**Background**

Restaurants with large dining rooms are short of hands at busy hours. Their owners want a serving robot in the figure of a waiter: it rolls from the kitchen to a table with food on a tray held before it, greets the guests and goes back. Staff load it and choose the table; guests help themselves. It should draw guests in as well as save steps.

**Goals**

- Carry 10 kg on the tray, on a flat area of at least 300 × 180 mm, 0.95 to 1.25 m above the floor.
- Stand between 1.4 and 1.8 m tall, with a face, a voice and a screen.
- Travel at 0.7 m/s or more, and stop within 0.5 m with a full tray, also when power fails.
- Run 12 hours on a charge; recharge overnight, within 9 hours.
- Find its tables along routes that seldom change, and stop for people and chairs.

**Constraints**

- Pass a 700 mm gap, and turn round within a 1.1 m circle.
- At most 60 kg.
- Indoor, level, hard floors, sometimes wet from the mop, with edges up to 3 mm.
- A sideways push of 50 N at tray height must not topple it.
- Staff can stop it by hand at once. Battery, fuses and drives can be changed in the restaurant.
- 200 a year. A middle-priced product: cost matters, but so does the look.
- The maker is a small robot builder. It has machining, sheet-metal, welding, plastics, printing, painting and electronics assembly of its own, and the trade's usual suppliers for castings, mouldings, motors, batteries and controls.

# The design

## Ten kilos held out in front

The tray decides the machine. Its centre lies 298 mm ahead of the middle of the base, its rim at 1,100 mm. I estimate the empty robot at 50 kg, with its centre of mass 18 mm behind the middle and 370 mm up. A full tray moves it to (50 × 18 − 10 × 298) / 60 = 35 mm ahead, and to about 495 mm up. The load cases are starting, stopping, a 3 mm edge and a push from the side.

## Choices that set the layout

| Question | Chosen | Alternative | Why it loses |
|---|---|---|---|
| Steering | two driven wheels at the middle, four castors | steered front wheel, fixed axle 175 mm behind the middle | the tray's corner sweeps 1.27 m; turning about the middle it sweeps 0.95 m |
| Drive wheels | sprung, 8 mm up and down | fixed to the plate | castors that bridge a dip lift them off the floor |
| Tray load | arms bolted to a steel mast | through the torso shell | 34 N·m would hang on a plastic that swells and creeps |
| Arms | fixed | driven shoulders | each would hold 17 N·m under a full tray, and no task needs the motion |
| Guidance | magnetic floor strip and ID cards | laser scanner and map | routes seldom change, so the map's freedom buys little |

The castors stand as far out as the bottom band allows: the front pair at x ±100, y −200, toward the tray, and the rear pair at ±165, 152, for width. The battery lies low, 180 mm behind the axle, where its 3.9 kg draws the centre of mass 14 mm back.

## Grip, torque and the drive slide

Each 60 W motor gives 0.19 N·m at 3,000 rpm. Through a 30:1 gearhead at 70 % that is 4 N·m at 100 rpm, or 0.79 m/s on a 150 mm wheel. Ramping at 0.8 m/s² takes 60 × 0.8 = 48 N, and about 70 N with rolling and rotors: 2.6 N·m a wheel.

A milled carrier holds each gearhead and slides on two 12 mm rods. Two springs of 5.1 N/mm, squeezed 9 mm, press with 92 N; with the drive's own 4 kg each tyre carries about 131 N. At full droop the springs are still squeezed 1 mm. The gearhead's shaft, rated for 450 N, sees about 212 N at the top of the travel, but 10 mm beyond its end: a lever that its maker must approve. The tyre lies 32.5 mm outboard of the rods and the bushes are 60 mm apart, so the slide doesn't cock.

Both tyres pass 263 × 0.6 = 158 N to a dry floor and about 79 N to wet tile. A 3 mm edge under the front castors, which carry 219 N, asks 219 × 11.9 / 22 = 118 N, or 133 N with 15 N of rolling.

## Stopping without pitching

In service the drivers brake at 0.8 m/s²: 0.79² / 1.6 = 0.39 m. On the stop button or a loss of power, spring-applied brakes of 0.07 N·m close, worth 2 × 0.07 × 30 / 0.075 = 56 N. Some of that slows the rotors; I estimate 49 N at the floor, and 0.42 m with 0.05 s for them to close. Stronger brakes would do harm. With a full tray the rear castors lift at (589 × 0.142 − 263 × 0.177) / 0.495 ≈ 75 N, and with the load centred on the flat area's front edge at 75 − 98 × 0.109 / 0.495 = 53 N. Brakes of 0.1 N·m, with 70 N at the floor, would pass that by 17 N. An error of 4 mm in my centre of mass would use up the 4 N that are left, and drag may take far more. Rolling adds about 15 N, and gearheads that lose 30 % when driven backward too turn the brakes' 56 N into 80 N. Less 16 N for the rotors, 79 N may slow the robot, which lifts the rear castors even with the load in the middle of the tray. A braking test with the load at the front edge must show that they stay down, or weaker brakes must go in: at 0.04 N·m the same sum gives 32 / 0.7 + 15 − 10 = 51 N, and 0.41 m.

## A steel mast inside soft shells

The mast is 40 × 40 × 2 tube. A full tray bends it with 98 × 0.343 = 34 N·m, or 10 MPa in the plain tube, and tips it 0.1°. Its foot, 80 × 4.76 mm in section, takes more: the front pillars push up about 260 N, 76 mm ahead of the gusset, or 65 MPa. The flat shoulder webs twist another 0.3°; mast and webs let the tray's front edge down about 3 mm.

Skirt and torso, both nylon, may grow 0.8 % in room air. They are therefore fixed in height only at the waist. The skirt hangs from there, and its hem, up to 6.5 mm lower in time, laps freely over the band. The torso stands there, and slots at its back let it rise.

## Pieces, materials and processes

At 200 a year an injection mould for a 600 mm skirt has too few parts to pay for it, and hand-laid glass fibre takes labour on every shell. Rotomoulding gives hollow bodies from simple moulds; it asks for even walls, round corners and openings routed afterwards. Shallow covers are vacuum formed, with draft.

| Pieces | Material | Process |
|---|---|---|
| Skirt, torso, arms, helmet | PA6, 3 to 4.7 mm | rotomoulded, routed or drilled, painted |
| Tray, hatch, band, neck, ear pods | ABS, 2 to 4.7 mm | vacuum formed, trimmed |
| Visor; ear discs | acrylic, 2 mm | vacuum formed; laser |
| Chassis plate | S235, 6.35 mm | laser, tapped, powder coat |
| Drive cradles | S235, 6.35 mm | laser, rod seats reamed in a jig, zinc |
| Mast with its plates, shoulder brackets | S235 | sawn, laser, welded, coated |
| Neck and battery brackets | S235 | laser, one bend, powder coat |
| Decks, back panel | 5052-H32, 3.04 and 1.9 mm | laser |
| Carriers | 6061-T6 | milled from plate |
| Pillars; posts and waist pegs | 11SMnPb30; 6061-T6 | turned from bar |
| Guide rods; springs | hardened shafting; spring steel | turned and ground; coiled |

Bought: motors with brakes, gearheads, wheels, castors, battery, drivers, converters, sensors, screen, switches and connectors.

## Power, senses and wiring

I estimate a mean draw of 42 W, which a measured day must bear out. Twelve hours need 504 Wh. A 20 Ah pack would hold 25.9 × 20 = 518 Wh when new, but aged to 80 % only 414 Wh, for 9.9 hours. The 25 Ah pack, aged as far, still holds 25.9 × 25 × 0.8 = 518 Wh, for 12.3 hours. Its 70 cells of the 18650 size, 2.5 Ah each, lie across the robot, two end to end, in seven staggered rows of five pairs. They take 131 × 115 × 102 of the pack's 144 × 136 × 105 mm, which leaves room for the protection board and the ports. I count 3.2 kg for the cells and 0.7 kg for the rest. A 3.5 A charger needs 25 / 3.5 = 7.1 hours plus the taper. Its plug also holds the motor relay off.

Four ultrasonic heads sit 562 mm up. The tray reaches some 220 mm ahead of them, so the trip distance must exceed 0.22 + 0.39 = 0.61 m; the unit ranges to 2.5 m. The stop button on the back lies in series with the motor relay and both brakes, and leaves the logic alive.

Motor leads have slack for the suspension. One loom climbs the mast to the screen, the power switch and three in-line connectors, so that head and torso come off without cutting a lead.

## Building and reaching it again

Castors, floor sensors and battery bracket go on the chassis plate, then pillars and the lower deck. The pillars are 140 mm long because the spring rods with their screws end 132 mm up. Each drive is built aside and screwed in from below. Upper deck and mast follow. The skirt comes down over the mast: its 92 mm waist opening passes the 86 mm shoulder plate. Then come band, torso, arms, head, back panel, battery, hatch and tray.

In service a drive drops out once its leads are freed and four screws are out, with the band in place. Battery, fuses and main board are reached through a 220 × 480 mm opening behind the hatch.

## Check against the brief

| Target | Verdict |
|---|---|
| 10 kg on the tray | steel met: 65 MPa in the mast's foot, where S235 yields at 235 and the gusset's weld end bears swings of about 71 two million times; droop of the nylon arms to be tested |
| Flat area 300 × 180 mm | met: about 388 × 218 |
| Tray 0.95 to 1.25 m up | met: 1.08 m |
| 1.4 to 1.8 m tall | met: 1.60 m |
| Face, voice, screen | met: LED face, speaker, 7 inch touch screen |
| 0.7 m/s | met: 0.79 |
| Stop within 0.5 m | 0.39 m on the drivers, 0.42 m estimated on the brakes; to be tested |
| 12 hours | 12.3 with the battery aged to 80 %, by estimate; to be tested |
| Recharge in 9 hours | about 8 estimated; to be tested |
| Finding tables, stopping for people and chairs | to be tested; **missed** for what lies below the ultrasonic beams |
| 700 mm gap, 1.1 m circle | met: 604 mm wide, 0.95 m circle |
| 60 kg | met: 50 kg, by estimate |
| 3 mm edges | dry, 133 of 158 N, but 150 with the load far forward: too close on an assumed grip, to be tested with the new tread; **missed wet** (79 N) |
| 50 N sideways | to be tested: one side's castors unload near 29 N, then it leans about 1.4° on its springs |
| Hand stop, service on site | stop met from behind and beside, with the button 1.10 m up on the back; from the front it lies 0.6 m beyond the tray's edge, and unless a trial shows that staff reach it, a second button must go there; battery met (144 × 105 mm through 220 × 480); fuses met but for the sense fuse, 0.27 m in behind a pillar, which must move back if a hand can't get to it; changing a drive to be tested: the robot must stand on blocks, and the brake's contacts must be drawn from a plug that both drives share |
| Middle price | not costed; parts and labour must be added up before release |

The weak spots come from my choices, and all are still open. Soft springs keep the wheels down, but give up wet grip and let the robot rock. With drag counted, braking on the stop button may lift the rear castors, most of all with the load far forward. There is no bumper: a bag below the ultrasonic beams is met by skirt and band, with no switch behind them, and on a wet floor the tyres may slip before the drivers' stall trip ends the push.

## It pushes blind and sticks at wet edges

Two of these can't stay, and the model that follows doesn't have their cures yet. Both hold up its release, as do the braking test with the load far forward and the 50 N push from the side; if that topples it, castors and band must go wider.

- A pressure-sensitive edge round the band's front, proud of the skirt, must open the stop button's circuit, and hold it open until staff reset it. Its travel, its seat on the 3 mm band, and the latch with its reset have to be worked out. The push left while the robot stops has to be measured, and may cost speed near tables.
- The tyres must grip wet tile with 150 / 263 = 0.57, not 0.3: a load that far forward puts 98 × 0.109 / 0.352 = 30 N more on the front castors, and a 3 mm edge then asks 249 × 11.9 / 22 = 135 N, besides the 15 N of rolling. A softer, grooved tread has to prove it, and may wear faster; failing that, the front castors must grow, and chassis and band with them.

design.py (build123d, millimetres) builds the pieces and their assembly, and ends with product, the parts list, where each made piece names the folder of its shop programs. Its other words: bodies: what moves as one, the first standing still; joins: how the copies of a body hold; joints: a tree, each at 0 in the pose drawn; stops: copies that meet at the end of a range; couples: gears, screws, belts and cables; rolls: how it runs on the floor; springs: their two ends; cables: drawn only; order: each copy with the way it comes from, and how far; show: about six seconds of the product at work; along: threaded on before the wire is fixed; carries: the load of its use; yearly: how many are made in a year; spec: the ratings, loads, sizes and flows of such a product; drives: what moves each axis; tools: tool points with their payload; unit: two parts of one bought reducer or screw. Part 1 of 3:

FILE: design.py
"""Restaurant waiter robot: a strip-following base under a bell skirt, with a fixed torso, head, arms and tray. It faces -y; its left is +x."""

import functools
import math

from build123d import *


UP, DOWN = (Align.CENTER, Align.CENTER, Align.MIN), (Align.CENTER, Align.CENTER, Align.MAX)
SIDES = (1, -1)  # left, right
PITCH = {3: 0.5, 4: 0.7, 5: 0.8, 6: 1, 8: 1.25}  # metric coarse threads
CLEAR = {3: 3.4, 4: 4.5, 5: 5.5, 6: 6.6, 8: 9}  # their clearance holes
CORE = {3: 2.5, 4: 3.3, 5: 4.2, 6: 5, 8: 6.8}  # their tapping drills
NUT_HOLE, NUT_HEAD, NUT_SINK = {4: 6, 5: 7, 6: 9}, {4: 1, 5: 1, 6: 0}, 11  # blind rivet nuts: hole, thickness of the head; the M6 ones are countersunk
NUT_SIZE = {4: (9, 10, 4.5, 4.7), 5: (10, 14.5, 5.5, 5.6), 6: (NUT_SINK, 16.5, 6.5, 7.2)}  # head, shank, thread length, bore of the neck
CLINCH, CLINCH_SHANK = (11, 6, 4), (8.7, 6, 0.9)  # M6 self-clinching nut
HEADS = {"ISO4762": {4: (7, 4, 3), 5: (8.5, 5, 4), 6: (10, 6, 5), 8: (13, 8, 6)},  # screw heads: across, high, key
         "ISO7380": {3: (5.7, 1.65, 2), 4: (7.6, 2.2, 2.5), 5: (9.5, 2.75, 3), 6: (10.5, 3.3, 4), 8: (14, 4.4, 5)}, "ISO10642": {5: (11.2, 3.1, 3)}}
HEAVY_T, PLATE_T, SHEET_T, THIN_T = 6.35, 4.76, 3.04, 1.9  # stock gauges
BEND_R = {HEAVY_T: 8, SHEET_T: 4, THIN_T: 2}  # their inside radii
WASHER, LARGE_WASHER = (12, 6.4, 1.6), (18, 6.4, 1.6)  # M6: ISO 7089, ISO 7093
HATCH_WASHER = (15, 5.3, 1)  # M5: ISO 7093
LEAD_IN, SLIP = 0.5, 0.03  # chamfer at fits; play of a pilot or keyed seat
GROMMET_HOLE, GROMMET_BORE, GROMMET_D, GROMMET_LIP, GROMMET_BARB = 20, 15, 25, 2, 0.7

# Chassis
CASTOR_H, CASTOR_WHEEL, CASTOR_TRAIL, CASTOR_HOLES, CASTOR_PLATE_T = 70, 50, 23, 48, 2
CASTOR_PLATE, CASTOR_TREAD, CASTOR_HUB, CASTOR_AXLE, CASTOR_RACE, CASTOR_RACE_H = 60, 20, 25, 6, 40, 8
FRONT_CASTOR, REAR_CASTOR, CASTOR_SWEEP = (100, -200), (165, 152), 50  # as far out as the band allows: the front pair reaches toward the tray, the rear pair gives the width
CHASSIS_D = 552
FLOOR = CASTOR_H + HEAVY_T  # top of the chassis plate
DRIVE_SLOT, DRIVE_BAY, CHASSIS_SPINE, SLOT_R = 92, (151, 222, 174), 40, 4  # openings for each motor, and for its carrier and wheel (from x, to x, long): a drive comes out downward, as one
POST_R, POST_L, POST_D = 264, 40, 12  # six posts carry the band
PILLAR_X, PILLAR_Y, PILLAR_L, PILLAR_AF, PILLAR_TAP = 110, 115, 140, 16, 18
LOWER_DECK_D, UPPER_DECK_D = 480, 440
LOWER_DECK = FLOOR + PILLAR_L + SHEET_T  # top faces of the decks
UPPER_DECK = LOWER_DECK + PILLAR_L + SHEET_T

# Drives; places along the axle count from the robot's middle
TRACK, WHEEL_D, WHEEL_W, RIM_D, RIM_WALL, HUB_D = 400, 150, 32, 126, 7, 30
AXLE_Z, AXLE_D, AXLE_L, AXLE_TAP, COLLAR_D, COLLAR_L = WHEEL_D / 2, 15, 35, 16, 20, 5  # the gearhead's shaft is the axle
GEAR_SQUARE, GEAR_L, GEAR_OFFSET, GEAR_BOLTS, GEAR_TAP, PILOT_D = 80, 42, 15, 94, 13, 34  # size 4 gearhead
MOTOR_L, MOTOR_D, MOTOR_FLANGE, MOTOR_SHAFT, FLAT, ROTOR_D, PINION_D, RATIO = 58, 78, 8, 8, 1, 42, 12, 30
BRAKE_D, BRAKE_L, BRAKE_DISC, GLAND_H = 56, 29, (40, 5), 6
CARRIER_X, CARRIER_T, CARRIER_W, CARRIER_LOW, CARRIER_TOP, CARRIER_R = 155, 25, 84, -30, 75, 8  # close to the wheel, so that the slide doesn't cock
GLAND_X, BRAKE_X = CARRIER_X - GEAR_L - MOTOR_L / 2, CARRIER_X - GEAR_L - MOTOR_L - BRAKE_L / 2
HUB_X, HUB_L, END_WASHER_D = CARRIER_X + COLLAR_L, AXLE_L - COLLAR_L + 0.5, 24
KEY, KEY_SHAFT, KEY_HUB = (25, 5), 3, 2.3  # DIN 6885 A: length and width, depth in the shaft and in the hub
KEY_Z, KEY_FLOOR = AXLE_L - 2 - KEY[0] / 2, AXLE_D / 2 - KEY_SHAFT
TRAVEL, BUFFER_T, BUFFER_D = 8, 3, 24
BUSH_D, BUSH_L, BUSH_FLANGE, BUSH_T = 18, 12, 24, 3
EAR_LOW, EAR_W = CASTOR_H + BUFFER_T + TRAVEL + BUSH_T - AXLE_Z, 166
SPRING_D, SPRING_WIRE, SPRING_COILS, SPRING_FREE, SPRING_L = 22, 2.2, 6, 53, 44  # 5.1 N/mm, 46 N each: they still press at full droop
SEAT_Z, SEAT_T, SEAT_D, SEAT_BORE = AXLE_Z + CARRIER_TOP + BUSH_T, 2, 16.5, 12.5
SEAT_L = SEAT_T + SPRING_L - TRAVEL  # its end is the upper stop
ROD_D, ROD_PLAY, ROD_X, ROD_Y, ROD_TAP, ROD_TOP = 12, 0.1, CARRIER_X + CARRIER_T / 2, 68, 18, SEAT_Z + SEAT_T + SPRING_L
ROD_L, SPIGOT_D, SPIGOT_L, SPIGOT_EDGE, TOMMY_D, TOMMY_DROP = ROD_TOP - CASTOR_H, 9, 6, 0.2, 4, 30
CRADLE, CRADLE_R, WHEEL_SLOT, CRADLE_SCREWS = (153, 212), 250, (40, 160), [(ROD_X, 97), (234, 50)]  # from x, long; its two reamed holes alone place the rods

# Battery, floor sensors and electrics
BATTERY, BATTERY_Y, PAD, PAD_FITTED = (144, 136, 105), 180, (120, 20, 6), 4  # the rails are pillars: as long as pack and squeezed pad
PORTS, PORT_Z, PORT_DEEP = {"Battery plug": (30, (16, 8, 16)), "Charge plug": (-30, (10, 5, 12))}, 45, 8  # XT60 and XT30 in the pack's back: x, and size of the plug
RAIL_X, RAIL_Z, RAIL_EDGE, STRAP_LIP, HEEL, HEEL_SCREWS, SILL_LIFT = 82, 88, 14, 30, 32, (120, 22), 28
BATTERY_FRONT, BATTERY_BACK = BATTERY_Y - BATTERY[1] / 2, BATTERY_Y + BATTERY[1] / 2
STRIP_BAR, STRIP_Y, STRIP_Z, STRIP_SCREWS = (100, 18, 24), -220, 28, 60  # the bar hangs on the bracket's front face
BRACKET_W, BRACKET_FOOT, BRACKET_DROP, BRACKET_SCREWS, BRACKET_SCREW_Y, BRACKET_SLOT, BRACKET_WAY = 80, 30, 44, 50, -200, 12, 14
READER, READER_Y, READER_DROP, READER_SCREWS, READER_WINDOW, READER_EAR = (86, 66, 18), -112, 20, 84, (80, 60, 8), 4
STRIP_HOLE = (0, -176)
FLANGE_T, FLANGE_EAR, TERMINAL, TERMINAL_DEEP = 2, 12, (7, 9, 6), 5  # mounting flange and plugs of the boxed units
UNITS = {  # size of the box, its deck, its places (x, y, turn) and its number of plugs
    "Motor driver": ((92, 56, 32), LOWER_DECK, [(62, 172, 180), (-62, 172, 0)], 4),
    "Converter 12 V": ((60, 42, 22), LOWER_DECK, [(195, 0, 90)], 3),
    "Converter 5 V": ((60, 42, 22), LOWER_DECK, [(-195, 0, 90)], 3),
    "Motor relay": ((36, 30, 30), LOWER_DECK, [(115, 20, 0)], 4),
    "Distribution block": ((90, 30, 20), LOWER_DECK, [(-25, 0, 90), (18, 0, 90)], 5),
    "Fuse holder": ((36, 20, 22), LOWER_DECK, [(34, 214, 0)], 2),
    "Charge fuse": ((36, 20, 22), LOWER_DECK, [(-34, 214, 180)], 2),
    "Sense fuse": ((36, 20, 22), LOWER_DECK, [(-105, 20, 90)], 2),
    "Charge diode": ((48, 26, 16), LOWER_DECK, [(-52, 112, 0)], 3),
    "Circuit breaker": ((36, 20, 34), UPPER_DECK, [(0, 172, 0)], 2),
    "Ultrasonic unit": ((76, 46, 22), UPPER_DECK, [(-125, -62, 0)], 5),
    "Radio module": ((48, 26, 14), UPPER_DECK, [(-160, 0, 0)], 1),
    "Voice module": ((66, 44, 20), UPPER_DECK, [(-125, 58, 0)], 3),
}
METAL_CASES = ("Motor driver", "Converter 12 V", "Converter 5 V", "Charge diode")
LOWER_GROMMETS = [(70, -95), (-70, -95), (0, -95)]
UPPER_GROMMETS = [(192, -50), (192, 0), (192, 50), (125, 150), (-62, 0)]
WAIST_GROMMETS = [(-28, 4), (0, 4), (28, 4)]
BOARD_T, MAIN_BOARD, MAIN_X, MAIN_HOLES, STANDOFF_L = 1.6, (90, 150), 108, (80, 140), 10
SOCKET, SOCKET_PITCH, SOCKET_HOLE, PLUG_TOP, SOCKET_X = (4.9, 5.8, 7), 2.5, 1, 10, 38  # JST XH: length beyond the end pins, width, height
PLUGS = {  # the main board's J1 to J12: side, y, and the net on each pin. Only the 6-way plugs fit each other's sockets, and they are all wired alike
    "drivers": (1, -51, ["GND", "R_PWM", "R_DIR", "R_BRAKE", "R_TACHO", "GND", "L_PWM", "L_DIR", "L_BRAKE", "L_TACHO"]),
    "strip sensor": (1, -25.5, ["+12V", "GND", "STRIP_TX", "STRIP_RX", None, "GND"]),
    "card reader": (1, -5, ["+12V", "GND", "CARD_TX", "CARD_RX", None, "GND"]),
    "coils": (1, 16.5, ["ARMED", "BRAKES", "ARMED", "BRAKES", None, "ARMED", "COIL"]),
    "supply": (1, 41, ["VIN", "VIN", "GND", "GND", None, None, None, "BATTERY"]),
    "charger": (1, 60, ["GND", "INHIBIT", None]),
    "ultrasonic unit": (-1, -50, ["+12V", "GND", "TRIGGER", "ECHO", None, "GND"]),
    "radio": (-1, -30, ["+5V", "GND", "RADIO_TX", "RADIO_RX"]),
    "voice module": (-1, -10, ["+12V", "GND", "VOICE_TX", "VOICE_RX", "BUSY", "GND"]),
    "stop button": (-1, 10, ["+12V", "ARMED"]),
    "screen": (-1, 30, [None, "GND", "SCREEN_TX", "SCREEN_RX", None, "GND"]),
    "face": (-1, 50, ["+5V", "GND", "DATA", "CLOCK", "LATCH"]),
}
FACE_WAYS = len(PLUGS["face"][2])

# Mast. Arms and head are bolted to it and only touch the shells, which hang and stand on the waist plate and are free to grow from there
MAST, MAST_WALL, MAST_R, MAST_Y, MAST_TOP = 40, 2, 4, 45, 1240
MAST_FRONT, MAST_BACK = MAST_Y - MAST / 2, MAST_Y + MAST / 2
FOOT_SPINE, FOOT_BAR, GUSSET, GUSSET_TOE, VENT_D = 80, 40, (64, 140), 8, 8
WAIST_PLATE_D, WAIST_BOLTS, WAIST_OPENING, WAIST_OPENING_Y = 164, 140, (92, 104, 12), 24
PEG_D, PEG_L, PEG_EDGE, PEG_HOLE = 18, 10, 2, 19  # three pegs clamp the skirt and locate the torso
SHOULDER_PLATE, SHOULDER_Z, SHOULDER_SCREWS, SHOULDER_SLOT = (86, 60, 4), 1198, (68, 36), 10.6  # the slots take up 2 either way in the torso's half width
WEB_H, WEB_START, FLANGE, FLANGE_ROOM = 60, 24, [(47, 5, 24), (27, -56, 18)], 3  # an arm's flange spans two circles (y, height, radius), and has room all round in the torso's armhole
SPINE, SPINE_Z, NECK_BOLTS, STAYS, TIP_HOLE = (28, 124, 4), 1170, (1218, 1182), (1152, 1122), 9
SPINE_BACK, STAY_L, STAY_AF, STAY_STUD, STAY_TAP, STAY_SLOT = MAST_BACK + HEAVY_T, 60, 10, 10, 12, 12.6  # the slots take up 3 either way in the torso's height
NECK_FOOT, NECK_SCREWS, NECK_Y, NECK_LEG, NECK_LEG_END = (56, 40, 8), (36, 20), 36, 40, 1168
LINKS, LINK, LINK_Z, LINK_DEEP = {"Head": (FACE_WAYS, 1, 52), "Microphone": (2, 1, 36), "Panel": (4, -1, 45)}, (5.5, 7, 18), 1050, 10  # in-line connectors on the mast's sides: ways, side, y

# Skirt and band
HEM, HEM_R, WAIST, WAIST_Y, SKIRT_WALL, SKIRT_OPENING = 78, 12, 892, 20, 4.7, 576
SKIRT = [(HEM, 301, -301, 301), (130, 302, -302, 302), (200, 296, -296, 296), (300, 280, -280, 280), (470, 246, -244, 248), (565, 222, -220, 225),
         (680, 188, -182, 194), (770, 153, -141, 161), (832, 126, -105, 135), (WAIST, 101, -70, 110)]  # z, half width, front, back
BAND_D, BAND_TOP, BAND_R, BAND_WALL, BAND_DRAFT, BAND_OPENING = 570, HEM + 12, 12, 3, 3, 504  # it reaches up into the hem, which is fixed to nothing
BAND_LOW = CASTOR_H - POST_L - BAND_WALL
SONAR_Z, SONAR_ANGLES, SONAR_D, SONAR_BODY, SONAR_L, SONAR_RIM, SONAR_RIM_T, SONAR_WEDGE = 562, (-51, -17, 17, 51), 19, 18.8, 18, 22, 1.5, 16
HATCH, HATCH_OPENING, HATCH_Z, HATCH_RISE, HATCH_WALL, HATCH_GAP = (270, 516, 24), (220, 480, 16), 338, 7, 3, 1.1  # battery and both decks are reached through it
HATCH_SCREWS, HATCH_VENTS, VENT = (244, 210), [(side * 35, 140 + 16 * k) for side in SIDES for k in range(5)], (44, 6)
HATCH_HOLES = [d for d in (8, CLEAR[5], 8) for _ in SIDES]  # the middle pair locates the hatch; the corners let the skirt swell
CHARGE_HOLE, CHARGE_D, CHARGE_FLANGE, CHARGE_TAIL, CHARGE_CUP, CHARGE_NUT, CHARGE_NUT_Z = 16.5, 16, (20, 4), 15, 4, (19, 3), -5  # M12 panel socket in the middle of the hatch
CHARGE_MATE, CHARGE_CORE, CHARGE_DEEP, CHARGE_PINS, CHARGE_PIN = 12, 8.4, 9, 5.5, 1

# Torso and neck
TORSO_WALL, WAIST_R, NECK_WALL, COLLAR, CHIN, NECK_D, NECK_OPENING = 4, 5, 2.5, 1290, 1367, 94, 82
NECK_GAP, STUB_D, STUB_L = 4, 72, 14  # the neck ends short of the chin, and slides over a stub of the helmet
BELT, BELT_TOP, BELT_SLOPE = (102, 90, 2.1), 930, 8  # half width, half depth, fullness
TORSO = [(WAIST, 99, -68, 108, 2.1, 0), (935, 98, -67, 105, 2.15, 0), (975, 102, -67, 105, 2.2, 0), (1030, 114, -67, 110, 2.3, 0), (1085, 132, -68, 119, 2.4, 7),
         (1132, 152, -63, 125, 2.4, 22), (1180, 174, -46, 127, 2.35, 11), (1225, 187, -22, 121, 2.25, 0), (1250, 185, -9, 113, 2.2, 0), (1268, 154, -5.5, 106, 2.15, 0),
         (1282, 104, -4.2, 101, 2.1, 0), (1296, 68, -3.4, 97, 2, 0), (1313, 47.4, -2.4, 92.4, 2, 0), (1330, 46.5, -1.5, 91.5, 2, 0), (CHIN + 10, 44, 1, 89, 2, 0)]  # z, half width, front, back, fullness, bust
BUST_X, BUST_W = 66, 48
ARMHOLE_X, ARMHOLE_Z, ARMHOLE_LEAN = 163, 1220, 12  # the flat that the arm sits on
ARM_BOLTS = [(43, 20), (61, 9), (55, -16), (43, -43), (18, -60)]  # y, and height on that flat
SCREEN, SCREEN_SEEN, SCREEN_BODY, BEZEL_T, SCREEN_Y, SCREEN_Z, SCREEN_LEAN = (202, 124), (154, 86), (188, 110, 32), 7, -50, 1202, 35
SCREEN_PAD, PAD_DROP, CHEST, SCREEN_SCREWS = (218, 134, 8), 3, -86, [(s * x, 0) for s in SIDES for x in (32, 48)]
SCREEN_CUT, SCREEN_CUT_Z = (190, 94, 4), SCREEN_Z - 1.2  # seen level from the front
SCREEN_LAMPS = [(90, 8 * k + 8) for k in range(3)]
CLAMP_W, CLAMP_START, CLAMP_X, SCREEN_PLUGS, SCREEN_PLUG = 36, 24, 99, [(30, -34), (-30, -34)], (24, 12, 8)
TRIM, TRIM_BACK, TRIM_SQUEEZE = (6, 10), 4, 1  # rubber channel on each clamp's edge
PANEL, PANEL_OPENING, PANEL_SCREWS, PANEL_Y, PANEL_Z = (140, 196, 12), (112, 164, 20), (120, 176), SPINE_BACK + STAY_L - NUT_HEAD[5], 1148  # back panel
PANEL_HOLE = 7  # wide, to let the torso swell
SPEAKER_AT, SPEAKER_HOLES, STOP_AT, SWITCH_AT = (0, 47), 53, (34, -48), (-34, -48)
STOP_HOLE, SWITCH_HOLE, GRILLE_D, GRILLE_SLOT, GRILLE_PITCH, SPEAKER_SPACER = 22.3, 23, 56, 4, 7, 5
SPEAKER, SPEAKER_CONE, SPEAKER_BASKET, SPEAKER_MAGNET, SPEAKER_DEEP = 66, 58, 19, 45, 33
STOP_COLLAR, STOP_HEAD, STOP_RISE, STOP_TRAVEL, STOP_DEEP, STOP_BLOCK = (29.5, 11), (40, 19), 39, 5, 47, (10, 38)
SWITCH_BEZEL, SWITCH_BALL, SWITCH_DEEP, SWITCH_TIP, SWITCH_TABS, SWITCH_TAB = (26, 2.2), 19.2, 17, 10, 7, (6.3, 0.8, 8)
MIC_Z, MIC_D, MIC_H, MIC_PIN = 1303, 9.7, 6.7, 4
BOW_Z, RIBBON_W, RIBBON_T = 1322, 14, 1
BOW = [(0, 10, 7, 0), (9, 9, 6, 0), (18, 13, 9, 4), (32, 20, 11, 5), (47, 26, 10, 4), (54, 27, 7, 2), (57, 22, 3, 0)]  # x, half height, depth, pleat
KNOT, BOW_BACK = (17, 22, 14), 1

# Arms and tray
SHOULDER_X, SHOULDER_Y, TOE_IN, ARM_WALL = 185, 42, 10, 4
ELBOW, ELBOW_R, ARM_HANG, FOREARM_RISE = (118, 952), 44, 15, 42  # centre of the bend: forward of the shoulder, height
UPPER_ARM = [(0, 1263, -90, 9, 10, 0), (0, 1260, -90, 20, 22, 0), (0, 1250, -90, 31, 34, 0), (0, 1232, -90, 38, 41, 0), (2, 1200, -86, 40, 44, 0),
             (19, 1135, -76, 37, 43, 0), (44, 1055, -75, 35, 41, 0), (64, 985, -75, 33, 37, 0)]  # forward, height, heading, half width, half depth, thumb
FOREARM = [(182, 950, 42, 36, 36, 0), (228, 991, 42, 31, 30, 0), (272, 1030, 39, 25, 23, 0), (305, 1051, 24, 31, 22, 6), (340, 1061, 9, 39, 21, 15),
           (378, 1065, 4, 39, 17, 4), (412, 1068, 3, 33, 12, 0), (432, 1069, 3, 20, 8, 0)]
ELBOW_SIZE = (34, 36)
TRAY, TRAY_Y, TRAY_TOP, TRAY_H, TRAY_WALL, TRAY_LIP, TRAY_SLOPE = (440, 270, 36), -298, 1100, 22, 4.7, 4, 35
WALL_SPARE = 0.1  # the free side of a formed wall may stand out so far
PALM, PALM_NUTS = TRAY_TOP - TRAY_H - WALL_SPARE - NUT_HEAD[5], (345, 378)

# Head
HEAD_Y, HEAD_Z, HEAD_HALF, HEAD_FULL, HEAD_END = 35, 1480, (124, 120, 122), 2.28, 122
COVER_T, GLUE, HELMET_WALL, POCKET_R = 2, 0.2, 3, 4
COVER, VISOR_PLAY = COVER_T + GLUE, 0.6  # the pods lie on the helmet, the visor in a rebate of it
VISOR, FACE_Z, FACE_POCKET, FACE_FLOOR, FACE_WINDOW, FACE_WINDOW_Z = (176, 134, 42), 1470, (150, 112, 25), -26, (96, 72, 14), 1464
POD = [(-52, 1528), (25, 1567), (108, 1530), (123, 1478), (100, 1420), (25, 1395), (-43, 1410), (-48, 1452)]  # y, z: ends and middles of four arcs
EAR_Y, EAR_Z, EAR_X, EAR_D, EAR_DRAFT, EAR_R, EAR_WINDOW, EAR_DISC = 38, 1490, 142, 94, 10, 5, 74, 82
LAMP_D, LAMP_T, LAMP_HOLE, LOOM_HOLE = 36, 5, 6, 23  # the neck's grommet reaches into the loom's hole
FACE_BOARD, FACE_HOLES, FACE_HOLES_Z, FACE_SPACER, FACE_SOCKETS = (140, 104, 20), (116, 68), 4, 10, [(0, -8), (-26, -8), (26, -8)]
EYE_X, EYE_Z, DOT, SMILE_Z, SMILE_RISE, LED_LEADS, LED_HOLE = 39, 36, 6.5, -45, 3, 2.54, 0.9
DOTS = [(side * EYE_X + DOT * (k - 3.5), EYE_Z - DOT * (abs(k - 3.5) - 0.5)) for side in SIDES for k in range(8)] + [(DOT * (k - 3.5), SMILE_Z + SMILE_RISE * (abs(k - 3.5) - 0.5)) for k in range(8)]


def sin(degrees):
    return math.sin(math.radians(degrees))


def cos(degrees):
    return math.cos(math.radians(degrees))


def tan(degrees):
    return math.tan(math.radians(degrees))


def grid(dx, dy, x=0, y=0):
    """The four corners of a rectangle about (x, y)."""
    return [(x + i * dx / 2, y + j * dy / 2) for j in (-1, 1) for i in SIDES]


def ring(d, count, start, x=0, y=0):
    return [(x + d / 2 * cos(start + 360 * k / count), y + d / 2 * sin(start + 360 * k / count)) for k in range(count)]


def grown(size, by):
    """A rounded rectangle, larger all round."""
    return size[0] + 2 * by, size[1] + 2 * by, size[2] + by


# Planes and hole patterns that several pieces share
SCREEN_PLANE = Plane((0, SCREEN_Y, SCREEN_Z), (1, 0, 0), (0, -cos(SCREEN_LEAN), sin(SCREEN_LEAN)))
PANEL_PLANE = Plane((0, PANEL_Y, PANEL_Z), (-1, 0, 0), (0, 1, 0))
HATCH_PLANE = Plane((0, 0, HATCH_Z), (-1, 0, 0), (0, 1, 0))
FACE_PLANE = Plane((0, FACE_FLOOR, FACE_Z), (1, 0, 0), (0, -1, 0))
ARMHOLE = {s: Plane((s * ARMHOLE_X, 0, ARMHOLE_Z), (0, s, 0), (s * cos(ARMHOLE_LEAN), 0, -sin(ARMHOLE_LEAN))) for s in SIDES}
ARM_PLACE = {s: Location((s * SHOULDER_X, SHOULDER_Y, 0), (0, 0, -s * TOE_IN)) for s in SIDES}
ARM_SEATS = {s: [ARMHOLE[s].location * Pos(s * y, z) for y, z in ARM_BOLTS] for s in SIDES}
CASTORS, PILLARS = [(s * x, y) for x, y in (FRONT_CASTOR, REAR_CASTOR) for s in SIDES], grid(2 * PILLAR_X, 2 * PILLAR_Y)
RODS = [(s * ROD_X, y) for s in SIDES for y in (-s * ROD_Y, s * ROD_Y)]
CRADLE_HOLES = [(s * x, way * y) for s in SIDES for x, y in CRADLE_SCREWS for way in SIDES]
CASTOR_SCREWS = [p for x, y in CASTORS for p in grid(CASTOR_HOLES, CASTOR_HOLES, x, y)]
POSTS, WAIST_SCREWS = ring(2 * POST_R, 6, 30), ring(WAIST_BOLTS, 3, -90, y=WAIST_Y)
HEEL_HOLES, RAILS = [(s * HEEL_SCREWS[0] / 2, BATTERY_FRONT - HEEL_SCREWS[1]) for s in SIDES], [(s * RAIL_X, RAIL_Z) for s in SIDES]
BRACKET_HOLES, READER_HOLES = [(s * BRACKET_SCREWS / 2, BRACKET_SCREW_Y) for s in SIDES], [(0, READER_Y + s * READER_SCREWS / 2) for s in SIDES]
GEAR_HOLES = ring(GEAR_BOLTS, 4, 45, x=GEAR_OFFSET)
TRAY_SCREWS = [(s * (SHOULDER_X - f * sin(TOE_IN)), SHOULDER_Y - f * cos(TOE_IN)) for s in SIDES for f in PALM_NUTS]
NECK_HOLES, STANDOFFS, FACE_SCREWS = grid(*NECK_SCREWS, y=NECK_Y), grid(*MAIN_HOLES, x=MAIN_X), grid(*FACE_HOLES, y=FACE_HOLES_Z)
MAST_FOOT = UPPER_DECK + PLATE_T
MAST_L, STUB_END = MAST_TOP - MAST_FOOT, CHIN - STUB_L
NECK_TOP = STUB_END - NUT_HEAD[5]  # top of the neck bracket
LAMP_X = HEAD_END - COVER
LAMP_SEATS = [Plane((s * LAMP_X, HEAD_Y, HEAD_Z), z_dir=(s, 0, 0)).location for s in SIDES]
SHOULDER_HOLES, SPEAKER_SCREWS = grid(*SHOULDER_SCREWS), grid(SPEAKER_HOLES, SPEAKER_HOLES, *SPEAKER_AT)
CLAMP_H = SCREEN_BODY[2] - TORSO_WALL - TRIM_BACK + TRIM_SQUEEZE
STRIP_MIDDLE = STRIP_Z + STRIP_BAR[2] / 2
NECK_FRONT = MAST_Y - NECK_D / 2
MIC_PLACE = Location((0, NECK_FRONT, MIC_Z), (90, 0, 0))


def pins(ways):
    """Where the pins of a connector lie along it, from pin 1 on."""
    return [SOCKET_PITCH * (k - (ways - 1) / 2) for k in range(ways)]


def unit_screws(deck):
    """The two flange screws of each boxed unit on that deck."""
    return [p for size, on, places, plugs in UNITS.values() if on == deck for x, y, turn in places for p in ring(size[0] + FLANGE_EAR, 2, turn, x, y)]


# Sculpted bodies: rows of sizes give rings of points, and the rings are lofted


def blend(rows, count):
    """So many rows at even steps, on curves that pass through the given rows and never overshoot them."""
    steps = [max(abs(v - u) for u, v in zip(a, b)) for a, b in zip(rows, rows[1:])]
    rates = [[(v - u) / h for u, v in zip(a, b)] for a, b, h in zip(rows, rows[1:], steps)]
    slopes = [rates[0], *([2 * p * q / (p + q) if p * q > 0 else 0 for p, q in zip(a, b)] for a, b in zip(rates, rates[1:])), rates[-1]]
    out = []
    for i in range(count):
        s, k = i * sum(steps) / (count - 1), 0
        while k < len(steps) - 1 and s > steps[k]:
            s, k = s - steps[k], k + 1
        t, h = s / steps[k], steps[k]
        out.append([(1 + 2 * t) * (1 - t) ** 2 * a + t * (1 - t) ** 2 * h * p + t * t * (3 - 2 * t) * b + t * t * (t - 1) * h * q for a, b, p, q in zip(rows[k], rows[k + 1], slopes[k], slopes[k + 1])])
    return out


def reach(angle, full):
    """The radius of a unit oval; a fullness of 2 is a circle, more is squarer."""
    return (abs(cos(angle)) ** full + abs(sin(angle)) ** full) ** (-1 / full)


def oval(a, b, full, count):
    return [(-a * reach(t, full) * sin(t), b * reach(t, full) * cos(t)) for t in (360 * k / count for k in range(count))]


def eased(rings, passes):
    """The same rings, with sudden changes in their spacing spread out."""
    for _ in range(passes):
        rings = [rings[0], *([(p + q * 2 + r) / 4 for p, q, r in zip(*three)] for three in zip(rings, rings[1:], rings[2:])), rings[-1]]
    return rings


def lofted(rings):
    wires = []
    for r in rings:
        half = len(r) // 2
        ways = {k: ((r[k + 1] - r[k - 1]) * 8 - (r[k + 2] - r[k - 2])) / 12 for k in (0, half)}
        wires.append(Wire([Edge.make_spline([*r, r[0]][k:k + half + 1], [ways[k], ways[half - k]], parameters=list(range(half + 1)), scale=False) for k in (0, half)]))
    return Solid.make_loft(wires)


def inset(rings, wall, ends=None):
    """The rings of the body that lies one wall further in, at its flat ends too."""
    out = []
    for i, r in enumerate(rings):
        before, after = rings[max(i - 1, 0)], rings[min(i + 1, len(rings) - 1)]
        out.append([p - (r[(k + 1) % len(r)] - r[k - 1]).cross(after[k] - before[k]).normalized() * wall for k, p in enumerate(r)])
    for r, way in ((rings[0], 1), (rings[-1], -1)):
        axis = (r[len(r) // 4] - r[0]).cross(r[len(r) // 2] - r[0]).normalized() * way
        depth = lambda p: (p - r[0]).dot(axis) - (wall if ends is None else ends)
        while min(map(depth, out[1])) < 0.3 * abs(wall):
            out.pop(0)
        out[0] = [p + (q - p) * (depth(p) / (depth(p) - depth(q))) for p, q in zip(*out[:2])]
        out.reverse()
    return out


@functools.cache
def skirt_body(wall=0, hem=True):
    rings = [[Vector(u, (front + back) / 2 + v, z) for u, v in oval(a, (back - front) / 2, 2, 24)] for z, a, front, back in blend(SKIRT, 24)]
    body = lofted(inset(rings, wall, wall * hem) if wall else rings)
    return body.fillet(HEM_R - wall, body.faces().sort_by(Axis.Z)[0].edges()) if hem else body


def on_skirt(start, way):
    """The place on the skirt's outside that lies that way from a point inside it; z is the normal."""
    point, normal = max(skirt_body().find_intersection_points(Axis(start, way)), key=lambda hit: hit[0].dot(Vector(way)))
    return Plane(point, Vector(0, 0, 1).cross(normal), normal).location


@functools.cache
def sonar_seats():
    """Their axes lie level, although the skirt leans."""
    return [on_skirt((0, 0, SONAR_Z), (sin(a), -cos(a), 0)) * Rot(SONAR_WEDGE, 0, 0) for a in SONAR_ANGLES]


def hatch_place():
    return on_skirt((0, 0, HATCH_Z + HATCH_RISE), (0, 1, 0))


@functools.cache
def hatch_seats():
    return [on_skirt((x, 0, z), (0, 1, 0)) for z in (HATCH_Z + k * HATCH_SCREWS[1] for k in (-1, 0, 1)) for x in (s * HATCH_SCREWS[0] / 2 for s in SIDES)]


@functools.cache
def trunk(wall):
    """Torso and neck as one form."""
    rings = [[Vector(u, (front + back) / 2 + v + min(v, 0) / (back - front) * 2 * bust * sum(math.exp(-(((u - s * BUST_X) / BUST_W) ** 2)) for s in SIDES), z) for u, v in oval(a, (back - front) / 2, full, 36)]
             for z, a, front, back, full, bust in blend(TORSO, 50)]
    return lofted(inset(rings, wall) if wall else rings)


def pad(plane, size, depth, drafts, wall):
    """A flat-topped boss whose face lies on the plane; drafts: of its sides, top and bottom."""
    with BuildPart() as boss:
        for down in (wall, depth):
            side, top, bottom = (down * tan(a) - wall / cos(a) for a in drafts)
            with BuildSketch(plane.offset(-down)):
                with Locations((0, (top - bottom) / 2)):
                    RectangleRounded(size[0] + 2 * side, size[1] + top + bottom, size[2] - wall)
        loft(ruled=True)
    return boss.part


def belt_body(wall):
    """The belt stands proud of the waist; its upper edge slopes back into the torso."""
    top = BELT_TOP + BELT_SLOPE - wall * tan(45 / 2)
    with BuildPart() as belt:
        add(lofted([[Vector(u, WAIST_Y + v, z) for u, v in oval(BELT[0] - wall, BELT[1] - wall, BELT[2], 24)] for z in (WAIST + wall, top)]))
        chamfer(belt.faces().sort_by(Axis.Z)[-1].edges(), BELT_SLOPE)
        rims = belt.edges().filter_by(lambda e: e.length > BELT[0]).group_by(Axis.Z, tol_digits=1)
        fillet(rims[0] + rims[1], WAIST_R - wall)
    return belt.part


@functools.cache
def torso_body(wall=0):
    with BuildPart() as body:
        add(trunk(wall))
        split(bisect_by=Plane.XY.offset((WAIST + BELT_TOP) / 2), keep=Keep.TOP)
        add(belt_body(wall))
        split(bisect_by=Plane.XY.offset(COLLAR - wall), keep=Keep.BOTTOM)
        with Locations(*[ARMHOLE[s].offset(-wall) for s in SIDES]):
            Box(200, 320, 60, align=UP, mode=Mode.SUBTRACT)
        add(pad(Plane(SCREEN_PLANE.location * Pos(0, -PAD_DROP)), SCREEN_PAD, 70, (6, SCREEN_LEAN + 2, 2), wall))
        split(bisect_by=Plane.XZ.offset(-CHEST - wall), keep=Keep.BOTTOM)
        add(pad(PANEL_PLANE, grown(PANEL, 4), 50, (10, 10, 10), wall))
    return body.part


@functools.cache
def arm_body(side, wall=0):
    """The arm in its own upright plane, with the shoulder over the origin."""
    turns = [ARM_HANG - 90 + k * (FOREARM_RISE + 90 - ARM_HANG) / 6 for k in range(7)]
    elbow = [(ELBOW[0] + ELBOW_R * sin(t), ELBOW[1] - ELBOW_R * cos(t), t, *ELBOW_SIZE, 0) for t in turns]
    rings = eased([[Vector(u + side * thumb * max(side * u / a, 0) ** 2, v * sin(t) - forward, z + v * cos(t)) for u, v in oval(a, b, 2.15, 16)]
                   for forward, z, t, a, b, thumb in blend(UPPER_ARM + elbow + FOREARM, 90)], 3)
    with BuildPart() as body:
        add(lofted(inset(rings, wall) if wall else rings))
        with Locations(ARM_PLACE[side].inverse() * ARMHOLE[side].offset(wall).location):
            Box(200, 320, 60, align=DOWN, mode=Mode.SUBTRACT)
        with Locations((0, -PALM_NUTS[0], PALM - wall)):  # flat palm
            Box(200, 240, 40, align=UP, mode=Mode.SUBTRACT)
    return body.part


@functools.cache
def head_body(wall=0):
    turns = [7 * k for k in range(-10, 11)]
    rows = [(HEAD_HALF[0] * reach(t, HEAD_FULL) * sin(t), reach(t, HEAD_FULL) * cos(t)) for t in turns]
    end = (1 - (HEAD_END / HEAD_HALF[0]) ** HEAD_FULL) ** (1 / HEAD_FULL)
    rings = [[Vector(x, HEAD_Y + v, HEAD_Z - u) for u, v in oval(HEAD_HALF[2] * r, HEAD_HALF[1] * r, HEAD_FULL, 24)] for x, r in [(-HEAD_END, end), *rows, (HEAD_END, end)]]
    return lofted(inset(rings, wall) if wall else rings)


@functools.cache
def visor_rebate(less, wall):
    """Brow, chin and cheeks stand round the visor: the room between them, and the corner round its floor."""
    with BuildPart() as rebate:
        with BuildSketch(FACE_PLANE.offset(FACE_FLOOR - HEAD_Y)):
            RectangleRounded(*grown(VISOR, VISOR_PLAY - less))
        extrude(amount=2 * HEAD_HALF[1])
        add(head_body(2 * COVER + wall), mode=Mode.SUBTRACT)
        corner = Wire(rebate.edges(Select.NEW))
    return rebate.part, corner


@functools.cache
def helmet_body(wall=0):
    with BuildPart() as body:
        add(head_body(COVER + wall))
        if wall:  # the inside runs round the rebate's corner
            corner = visor_rebate(wall / 4, 0)[1]
            add(Solid.sweep(Face(Wire.make_circle(1.05 * wall, Plane(corner @ 0, z_dir=corner % 0))), corner), mode=Mode.SUBTRACT)
        add(visor_rebate(wall, wall)[0], mode=Mode.SUBTRACT)
        with BuildPart(mode=Mode.PRIVATE) as pocket:  # for the face board
            with BuildSketch(FACE_PLANE.offset(-wall)):
                RectangleRounded(*grown(FACE_POCKET, wall))
            extrude(amount=80, taper=-1)
            fillet(pocket.faces().sort_by(Axis.Y)[-1].edges(), POCKET_R + wall)
        add(pocket.part, mode=Mode.SUBTRACT)
        fillet(body.edges(Select.NEW), POCKET_R - wall)
        split(bisect_by=Plane.XY.offset(CHIN + wall), keep=Keep.TOP)
        with Locations((0, MAST_Y, STUB_END + wall)):
            Cylinder(STUB_D / 2 - wall, 2 * STUB_L, align=UP)
        chamfer(body.edges(Select.NEW), LEAD_IN + wall * (1 - tan(45 / 2)))
        fillet(body.faces().sort_by(Axis.Z)[0].edges(), POCKET_R - wall)
    return body.part


@functools.cache
def pod_body(side, wall=0):
    with BuildPart() as body:
        with Locations(Plane((side * (EAR_X - wall), EAR_Y, EAR_Z), z_dir=(-side, 0, 0))):
            Cone(EAR_D / 2 - wall * (1 / cos(EAR_DRAFT) - tan(EAR_DRAFT)), EAR_D / 2 - wall / cos(EAR_DRAFT) + (45 + wall) * tan(EAR_DRAFT), 45, align=UP)
        fillet(body.faces().sort_by(Axis((0, 0, 0), (side, 0, 0)))[-1].edges(), EAR_R - wall)
        add(head_body(wall))
    return body.part


@functools.cache
def pan_body(wall=0, rim=12):
    """All that lies above the tray's underside, or one wall above it; the rim runs out so far past the edge."""
    lip, mouth = TRAY_H - TRAY_WALL + wall, grown(TRAY, -TRAY_LIP - TRAY_WALL - wall * tan(45 - TRAY_SLOPE / 2))
    with BuildPart() as pan:
        with BuildSketch(Plane.XY.offset(lip)):
            RectangleRounded(*mouth)
        extrude(amount=wall - lip, taper=TRAY_SLOPE)
        with BuildSketch(Plane.XY.offset(lip)):
            Rectangle(TRAY[0] + 2 * rim, TRAY[1] + 2 * rim)
        extrude(amount=TRAY_H)
        fillet(pan.faces().sort_by(Axis.Z)[0].edges(), 10 - wall)
        fillet(pan.faces().filter_by(Plane.XY).sort_by(Axis.Z)[1].inner_wires()[0].edges(), 4 + wall)
    return pan.part


@functools.cache
def bowl_body(wall=0, top=BAND_TOP):
    radius = lambda z: BAND_D / 2 - (HEM - z) * tan(BAND_DRAFT) - wall
    with BuildPart() as bowl:
        with Locations((0, 0, BAND_LOW + wall)):
            Cone(radius(BAND_LOW + wall), radius(top), top - BAND_LOW - wall, align=UP)
        fillet(bowl.faces().sort_by(Axis.Z)[0].edges(), BAND_R - wall)
    return bowl.part


def pod_outline():
    """Seen from the side: y across, z up."""
    return Face(Wire([Edge.make_three_point_arc(*(POD + POD)[k:k + 3]) for k in range(0, len(POD), 2)]))


def spanned(circles):
    """Two circles (x, y, radius) and all that lies between them."""
    (x, y, r), (u, v, q) = circles
    heading, spread = math.degrees(math.atan2(v - y, u - x)), math.degrees(math.acos((r - q) / math.hypot(u - x, v - y)))
    with BuildSketch(mode=Mode.PRIVATE) as outline:
        Polygon(*[(a + size * cos(heading + way * spread), b + size * sin(heading + way * spread)) for (a, b, size), way in zip((*circles, *circles[::-1]), (-1, -1, 1, 1))], align=None)
        for a, b, size in circles:
            with Locations((a, b)):
                Circle(size)
    return outline.sketch


def armhole_outline():
    """Seen from the left: y across, z up"""
    return spanned([(y, ARMHOLE_Z + high * cos(ARMHOLE_LEAN), r + FLANGE_ROOM) for y, high, r in FLANGE])




def make_skirt():
    with BuildPart() as skirt:
        add(skirt_body())
        add(skirt_body(SKIRT_WALL), mode=Mode.SUBTRACT)
        with BuildSketch(Plane.XY.offset(HEM)):  # the hem turns in toward the band
            Circle(SKIRT_OPENING / 2)
        extrude(amount=SKIRT_WALL + 1, both=True, mode=Mode.SUBTRACT)
        waist_flange(CLEAR[6], SKIRT_WALL)
        with BuildSketch(HATCH_PLANE):
            RectangleRounded(*HATCH_OPENING)
        extrude(amount=BAND_D, mode=Mode.SUBTRACT)
        with Locations(*sonar_seats()):
            Cylinder(SONAR_D / 2, 4 * SKIRT_WALL, mode=Mode.SUBTRACT)
        with Locations(*hatch_seats()):
            Cylinder(NUT_HOLE[5] / 2, 4 * SKIRT_WALL, mode=Mode.SUBTRACT)
    return skirt.part


def waist_flange(hole, wall):
    """The way for mast and loom, and three holes"""
    with BuildSketch(Plane.XY.offset(WAIST)) as holes:
        with Locations((0, WAIST_OPENING_Y)):
            RectangleRounded(*WAIST_OPENING)
        with Locations(*WAIST_SCREWS):
            Circle(hole / 2)
    extrude(holes.sketch, amount=wall + 1, both=True, mode=Mode.SUBTRACT)


def band_opening():
    """The band is open underneath, with room for the castors to swivel"""
    with BuildSketch(mode=Mode.PRIVATE) as opening:
        Circle(BAND_OPENING / 2)
        with Locations(*CASTORS):
            Circle(CASTOR_SWEEP)
        fillet([v for v in opening.vertices() if abs(v.Y) > 1 and abs(math.hypot(v.X, v.Y) - BAND_OPENING / 2) < 0.01], BAND_R)
    return opening.sketch


def make_band():
    with BuildPart() as band:
        add(bowl_body())
        add(bowl_body(BAND_WALL), mode=Mode.SUBTRACT)
        extrude(Pos(0, 0, BAND_LOW) * band_opening(), amount=BAND_WALL + 1, both=True, mode=Mode.SUBTRACT)
        with Locations(*[(x, y, BAND_LOW) for x, y in POSTS]):
            Hole(CLEAR[6] / 2)
    return band.part


def make_hatch():
    """The skirt's surface passes through the origin."""
    home = hatch_place().inverse()
    with BuildPart() as hatch:
        add(home * skirt_body(-HATCH_GAP - HATCH_WALL, False))
        with BuildSketch():
            RectangleRounded(*HATCH)
            Circle(CHARGE_HOLE / 2, mode=Mode.SUBTRACT)
            with Locations(*HATCH_VENTS):
                SlotOverall(*VENT, mode=Mode.SUBTRACT)
        extrude(amount=HATCH[0] / 4, both=True, mode=Mode.INTERSECT)
        add(home * skirt_body(-HATCH_GAP, False), mode=Mode.SUBTRACT)
        for seat, hole in zip(hatch_seats(), HATCH_HOLES):
            with Locations(home * seat):
                Cylinder(hole / 2, 6 * HATCH_WALL, mode=Mode.SUBTRACT)
    return hatch.part


def make_torso():
    with BuildPart() as torso:
        add(torso_body())
        add(torso_body(TORSO_WALL), mode=Mode.SUBTRACT)
        waist_flange(PEG_HOLE, TORSO_WALL)
        with Locations((0, MAST_Y, COLLAR)):
            Cylinder(NECK_OPENING / 2, 2 * TORSO_WALL + 2, mode=Mode.SUBTRACT)
        with BuildSketch(Plane((0, 0, SCREEN_CUT_Z), (1, 0, 0), (0, -1, 0))):
            RectangleRounded(*SCREEN_CUT)
        extrude(amount=SCREEN[1], mode=Mode.SUBTRACT)
        with BuildSketch(PANEL_PLANE):
            RectangleRounded(*PANEL_OPENING)
            with Locations(*grid(*PANEL_SCREWS)):
                Circle(NUT_HOLE[5] / 2)
        extrude(amount=-TORSO_WALL - 1, mode=Mode.SUBTRACT)
        extrude(Plane.YZ * armhole_outline(), amount=SHOULDER_X, both=True, mode=Mode.SUBTRACT)  # the arms cover these openings
    return torso.part


def make_neck():
    with BuildPart() as neck:
        add(trunk(0))
        split(bisect_by=Plane.XY.offset(COLLAR + GLUE), keep=Keep.TOP)
        split(bisect_by=Plane.XY.offset(CHIN - NECK_GAP), keep=Keep.BOTTOM)
        add(trunk(NECK_WALL), mode=Mode.SUBTRACT)
        with Locations(MIC_PLACE):
            Cylinder(MIC_D / 2, 4 * TORSO_WALL, mode=Mode.SUBTRACT)
    return neck.part


def arm(side):
    with BuildPart() as limb:
        add(arm_body(side))
        add(arm_body(side, ARM_WALL), mode=Mode.SUBTRACT)
        with Locations(*[ARM_PLACE[side].inverse() * seat for seat in ARM_SEATS[side]]):
            Cylinder(NUT_HOLE[6] / 2, 2 * ARM_WALL + 2, mode=Mode.SUBTRACT)
            Cone(NUT_SINK / 2, NUT_HOLE[6] / 2, (NUT_SINK - NUT_HOLE[6]) / 2, align=UP, mode=Mode.SUBTRACT)
        with Locations(*[(0, -forward, PALM) for forward in PALM_NUTS]):
            Cylinder(NUT_HOLE[5] / 2, 2 * ARM_WALL + 2, mode=Mode.SUBTRACT)
    return limb.part


def make_left_arm():
    return arm(1)


def make_right_arm():
    return arm(-1)


def make_tray():
    with BuildPart() as tray:
        with BuildSketch():
            RectangleRounded(*TRAY)
        extrude(amount=TRAY_H + 1)
        add(pan_body(), mode=Mode.INTERSECT)
        add(pan_body(TRAY_WALL), mode=Mode.SUBTRACT)
        with Locations(*[(x, y - TRAY_Y, TRAY_WALL) for x, y in TRAY_SCREWS]):
            CounterSinkHole(CLEAR[5] / 2, HEADS["ISO10642"][5][0] / 2, counter_sink_angle=90)
    return tray.part


def make_helmet():
    with BuildPart() as helmet:
        add(helmet_body())
        add(helmet_body(HELMET_WALL), mode=Mode.SUBTRACT)
        with BuildSketch(FACE_PLANE):  # the way of the face board's plugs and leads
            with Locations((0, FACE_WINDOW_Z - FACE_Z)):
                RectangleRounded(*FACE_WINDOW)
            with Locations(*FACE_SCREWS):
                Circle(NUT_HOLE[4] / 2)
        with BuildSketch(Plane.XY.offset(STUB_END)):
            with Locations(*NECK_HOLES):
                Circle(NUT_HOLE[5] / 2)
            with Locations((0, NECK_Y)):
                Circle(LOOM_HOLE / 2)
        extrude(amount=HELMET_WALL + 1, both=True, mode=Mode.SUBTRACT)
        with Locations(*LAMP_SEATS):
            Cylinder(LAMP_HOLE / 2, 2 * HELMET_WALL + 2, mode=Mode.SUBTRACT)
    return helmet.part


def pod(side):
    with BuildPart() as cover:
        add(pod_body(side))
        extrude(Plane.YZ * pod_outline(), amount=2 * EAR_X, dir=(side, 0, 0), mode=Mode.INTERSECT)
        add(pod_body(side, COVER_T), mode=Mode.SUBTRACT)
        with Locations(Plane((side * EAR_X, EAR_Y, EAR_Z), z_dir=(side, 0, 0))):
            Cylinder(EAR_WINDOW / 2, 4 * COVER_T, mode=Mode.SUBTRACT)
    return cover.part


def make_left_pod():
    return pod(1)


def make_right_pod():
    return pod(-1)


def make_visor():
    with BuildPart() as visor:
        add(head_body(COVER))
        with BuildSketch(FACE_PLANE):
            RectangleRounded(*VISOR)
        extrude(amount=HEAD_HALF[1], mode=Mode.INTERSECT)
        add(head_body(COVER + COVER_T), mode=Mode.SUBTRACT)
    return visor.part


def make_ear_disc():
    with BuildPart() as disc:
        Cylinder(EAR_DISC / 2, COVER_T, align=UP)
    return disc.part


def make_bow_tie():
    """Flat behind, on z = 1; y is up when it is worn."""
    rows = blend([(-x, *rest) for x, *rest in BOW[:0:-1]] + BOW, 39)
    rings = [[Vector(x, v, u * (1 - pleat / depth * math.exp(-((4 * v / high) ** 2)))) for u, v in oval(-depth, high, 3, 32)] for x, high, depth, pleat in rows]
    with BuildPart() as bow:
        with BuildSketch(Plane.YZ):  # knot
            RectangleRounded(KNOT[1], 2 * KNOT[2], 8)
        extrude(amount=KNOT[0] / 2, both=True)
        fillet(bow.edges().filter_by(Axis.X, reverse=True), 2)
        add(lofted(rings))
        split(bisect_by=Plane.XY.offset(BOW_BACK), keep=Keep.TOP)
        with Locations((0, 0, BOW_BACK - NECK_D / 2)):  # seat on the ribbon
            Cylinder(NECK_D / 2 + RIBBON_T, 4 * KNOT[1], rotation=(90, 0, 0), mode=Mode.SUBTRACT)
    return bow.part


def make_ribbon():
    with BuildPart() as ribbon:
        Cylinder(NECK_D / 2 + RIBBON_T, RIBBON_W)
        Hole(NECK_D / 2)
    return ribbon.part


# Frame, drives and boards: all of them lie under the shells


def holes(size, points):
    with Locations(*points):
        Hole(size / 2)


def tapped(size, depth, places):
    """Blind threads; the tapping drill goes three pitches deeper."""
    with Locations(*places):
        Cylinder(size / 2, depth, align=DOWN, mode=Mode.SUBTRACT)
        Cylinder(CORE[size] / 2, depth + 3 * PITCH[size], align=DOWN, mode=Mode.SUBTRACT)


def both_ends(length):
    return [Pos(0, 0, length), Rot(180, 0, 0)]


def folded(plane, corners, thickness):
    """The section of bent sheet whose middle runs through the corners."""
    with BuildSketch(plane) as section:
        with BuildLine():
            FilletPolyline(*corners, radius=BEND_R[thickness] + thickness / 2)
        trace(line_width=thickness)
    return section.sketch


def turned(profile):
    """A round piece from the corners (radius, z) of its half section."""
    with BuildPart() as piece:
        with BuildSketch(Plane.XZ):
            with BuildLine():
                Polyline(*profile, close=True)
            make_face()
        revolve(axis=Axis.Z)
    return piece.part


def sleeve(outside, bore, length, edge=0):
    with BuildPart() as tube:
        Cylinder(outside / 2, length, align=UP)
        if edge:
            chamfer(tube.edges().filter_by(GeomType.CIRCLE), edge)
        Hole(bore / 2)
    return tube.part

def make_chassis_plate():
    with BuildPart() as plate:
        Cylinder(CHASSIS_D / 2, HEAVY_T, align=UP)
        with BuildSketch() as openings:
            Rectangle(TRACK, DRIVE_SLOT)
            Rectangle(CHASSIS_SPINE, DRIVE_SLOT, mode=Mode.SUBTRACT)
            with GridLocations(DRIVE_BAY[0] + DRIVE_BAY[1], 0, 2, 1):
                Rectangle(DRIVE_BAY[1] - DRIVE_BAY[0], DRIVE_BAY[2])
            fillet(openings.vertices(), SLOT_R)
            with Locations((0, READER_Y)):  # keeps steel away from the card reader's aerial
                RectangleRounded(*READER_WINDOW)
        extrude(amount=HEAVY_T, mode=Mode.SUBTRACT)
        holes(CLEAR[8], PILLARS)
        holes(GROMMET_HOLE, [STRIP_HOLE])
        holes(6, CASTOR_SCREWS + POSTS)
        holes(5, HEEL_HOLES + CRADLE_HOLES)
        holes(4, BRACKET_HOLES + READER_HOLES)
    return plate.part


def deck(across, level, grommets):
    with BuildPart() as plate:
        Cylinder(across / 2, SHEET_T, align=UP)
        holes(CLEAR[8], PILLARS)
        holes(GROMMET_HOLE, grommets)
        holes(3, unit_screws(level))
    return plate.part


def make_lower_deck():
    return deck(LOWER_DECK_D, LOWER_DECK, LOWER_GROMMETS)


def make_upper_deck():
    with BuildPart() as plate:
        add(deck(UPPER_DECK_D, UPPER_DECK, UPPER_GROMMETS))
        holes(CLEAR[3], STANDOFFS)
    return plate.part


def make_pillar():
    with BuildPart() as pillar:
        Cylinder(PILLAR_AF / 2 + 2, PILLAR_L, align=UP)
        chamfer(pillar.edges().filter_by(GeomType.CIRCLE), 2 + LEAD_IN)
        with BuildSketch():
            RegularPolygon(PILLAR_AF / 2, 6, major_radius=False)
        extrude(amount=PILLAR_L, mode=Mode.INTERSECT)
        tapped(8, PILLAR_TAP, both_ends(PILLAR_L))
    return pillar.part


def make_post():
    return sleeve(POST_D, CLEAR[6], POST_L, LEAD_IN)


def make_carrier():
    """It lies as on the axle: z outward, x up."""
    with BuildPart() as carrier:
        with BuildSketch() as outline:
            with Locations((CARRIER_TOP, 0)):
                Rectangle(CARRIER_TOP - CARRIER_LOW, CARRIER_W, align=(Align.MAX, Align.CENTER))
                Rectangle(CARRIER_TOP - EAR_LOW, EAR_W, align=(Align.MAX, Align.CENTER))
            fillet([v for v in outline.vertices() if abs(v.Y) < EAR_W / 2 - 1], CARRIER_R)
            fillet([v for v in outline.vertices() if abs(v.Y) > EAR_W / 2 - 1], 2)
        extrude(amount=CARRIER_T)
        Hole(PILOT_D / 2)
        with Locations(*[Location((0, s * ROD_Y, CARRIER_T / 2), (0, 90, 0)) for s in SIDES]):
            Hole(BUSH_D / 2)
        chamfer(carrier.edges().filter_by(GeomType.CIRCLE).filter_by(lambda e: e.is_closed), LEAD_IN)
        tapped(5, GEAR_TAP, [Location((x, y, 0), (180, 0, 0)) for x, y in GEAR_HOLES])
    return carrier.part


def make_guide_rod():
    """Its shoulder stands on z = 0; a bar through the cross hole holds it while its lower screw is tightened."""
    with BuildPart() as rod:
        Cylinder((ROD_D - ROD_PLAY) / 2, ROD_L, align=UP)
        Cylinder((SPIGOT_D - SLIP) / 2, SPIGOT_L, align=DOWN)
        rims = rod.edges().filter_by(GeomType.CIRCLE).group_by(Axis.Z)
        chamfer(rims[0] + rims[-1], LEAD_IN)
        tapped(5, ROD_TAP, [Pos(0, 0, ROD_L), Location((0, 0, -SPIGOT_L), (180, 0, 0))])
        with Locations(Location((0, 0, ROD_L - TOMMY_DROP), (90, 0, 0))):
            Hole(TOMMY_D / 2)
    return rod.part


def make_cradle():
    """It carries both rods of a drive, and reaches round the wheel; the origin is the axis of the base."""
    with BuildPart() as cradle:
        with BuildSketch() as outline:
            Circle(CRADLE_R)
            with Locations((CRADLE[0], 0)):
                Rectangle(CRADLE_R, CRADLE[1], align=(Align.MIN, Align.CENTER), mode=Mode.INTERSECT)
            Rectangle(TRACK, DRIVE_SLOT, mode=Mode.SUBTRACT)
            with Locations((TRACK / 2, 0)):
                Rectangle(*WHEEL_SLOT, mode=Mode.SUBTRACT)
            fillet([v for v in outline.vertices() if abs(v.Y) > 1], SLOT_R)
        extrude(amount=HEAVY_T)
        holes(CLEAR[5], [(x, y) for x, y in CRADLE_HOLES if x > 0])
        with Locations(*[(ROD_X, s * ROD_Y, HEAVY_T) for s in SIDES]):
            CounterSinkHole(SPIGOT_D / 2, SPIGOT_D / 2 + SPIGOT_EDGE, counter_sink_angle=90)
    return cradle.part


def make_buffer():
    return sleeve(BUFFER_D, ROD_D, BUFFER_T)


def make_spring_seat():
    with BuildPart() as seat:
        Cylinder(SEAT_D / 2, SEAT_L, align=UP)
        chamfer(seat.faces().sort_by(Axis.Z)[-1].edges(), LEAD_IN)
        Cylinder(BUSH_FLANGE / 2, SEAT_T, align=UP)
        Hole(SEAT_BORE / 2)
    return seat.part


def make_spring():
    return sleeve(SPRING_D, SPRING_D - 2 * SPRING_WIRE, SPRING_L)


def make_end_washer():
    return sleeve(END_WASHER_D, CLEAR[5], PLATE_T)


def make_battery_bracket():
    """The pack's front lies against y = 0; two rails reach back from it along the pack's sides."""
    with BuildPart() as bracket:
        extrude(folded(Plane.YZ, [(-HEEL, SHEET_T / 2), (-SHEET_T / 2, SHEET_T / 2), (-SHEET_T / 2, RAIL_Z + RAIL_EDGE)], SHEET_T), amount=RAIL_X + RAIL_EDGE, both=True)
        holes(CLEAR[5], [(x, y - BATTERY_FRONT) for x, y in HEEL_HOLES])
        holes(CLEAR[8], [Location((x, 0, z), (90, 0, 0)) for x, z in RAILS])
    return bracket.part


def make_battery_strap():
    """It is screwed to the rails' ends, on y = 0; one pad pushes the pack forward, and another, under its lip, down."""
    top = BATTERY[2] + PAD_FITTED + THIN_T / 2
    with BuildPart() as strap:
        extrude(folded(Plane.YZ, [(THIN_T / 2, RAIL_Z - RAIL_EDGE), (THIN_T / 2, top), (-STRAP_LIP, top)], THIN_T), amount=RAIL_X + RAIL_EDGE, both=True)
        holes(CLEAR[8], [Location((x, 0, z), (90, 0, 0)) for x, z in RAILS])
    return strap.part


def make_battery_pad():
    with BuildPart() as foam:
        Box(*PAD, align=UP)
    return foam.part


def make_strip_bracket():
    """Its top lies on z = 0 and its front on y = 0; the slots set the sensor's height."""
    with BuildPart() as bracket:
        extrude(folded(Plane.YZ, [(BRACKET_FOOT, -SHEET_T / 2), (SHEET_T / 2, -SHEET_T / 2), (SHEET_T / 2, -BRACKET_DROP)], SHEET_T), amount=BRACKET_W / 2, both=True)
        holes(CLEAR[4], [(x, y - STRIP_Y) for x, y in BRACKET_HOLES])
        with BuildSketch(Plane((0, 0, STRIP_MIDDLE - CASTOR_H), (1, 0, 0), (0, 1, 0))):
            Circle(BRACKET_WAY / 2)
            with GridLocations(STRIP_SCREWS, 0, 2, 1):
                SlotOverall(BRACKET_SLOT, CLEAR[4], rotation=90)
        extrude(amount=SHEET_T, mode=Mode.SUBTRACT)
    return bracket.part


def make_mast():
    with BuildPart() as mast:
        with BuildSketch():
            RectangleRounded(MAST, MAST, MAST_R)
            RectangleRounded(*grown((MAST, MAST, MAST_R), -MAST_WALL), mode=Mode.SUBTRACT)
        extrude(amount=MAST_L)
        with Locations(*[Location((0, MAST / 2, z - MAST_FOOT), (90, 0, 0)) for z in NECK_BOLTS + STAYS]):  # room for the tips of screws
            Cylinder(TIP_HOLE / 2, 4 * MAST_WALL, mode=Mode.SUBTRACT)
    return mast.part


def make_mast_foot():
    with BuildPart() as foot:
        with BuildSketch() as outline:
            Rectangle(FOOT_SPINE, 2 * PILLAR_Y)
            with GridLocations(0, 2 * PILLAR_Y, 1, 2):
                Rectangle(2 * PILLAR_X + FOOT_BAR, FOOT_BAR)
            fillet(outline.vertices(), FOOT_BAR / 4)
        extrude(amount=PLATE_T)
        holes(CLEAR[8], PILLARS)
        holes(VENT_D, [(0, MAST_Y)])
    return foot.part


def make_gusset():
    with BuildPart() as gusset:
        with BuildSketch():
            Polygon((GUSSET_TOE, 0), (GUSSET[0], 0), (GUSSET[0], GUSSET_TOE), (GUSSET_TOE, GUSSET[1]), (0, GUSSET[1]), (0, GUSSET_TOE), align=None)
        extrude(amount=SHEET_T)
    return gusset.part
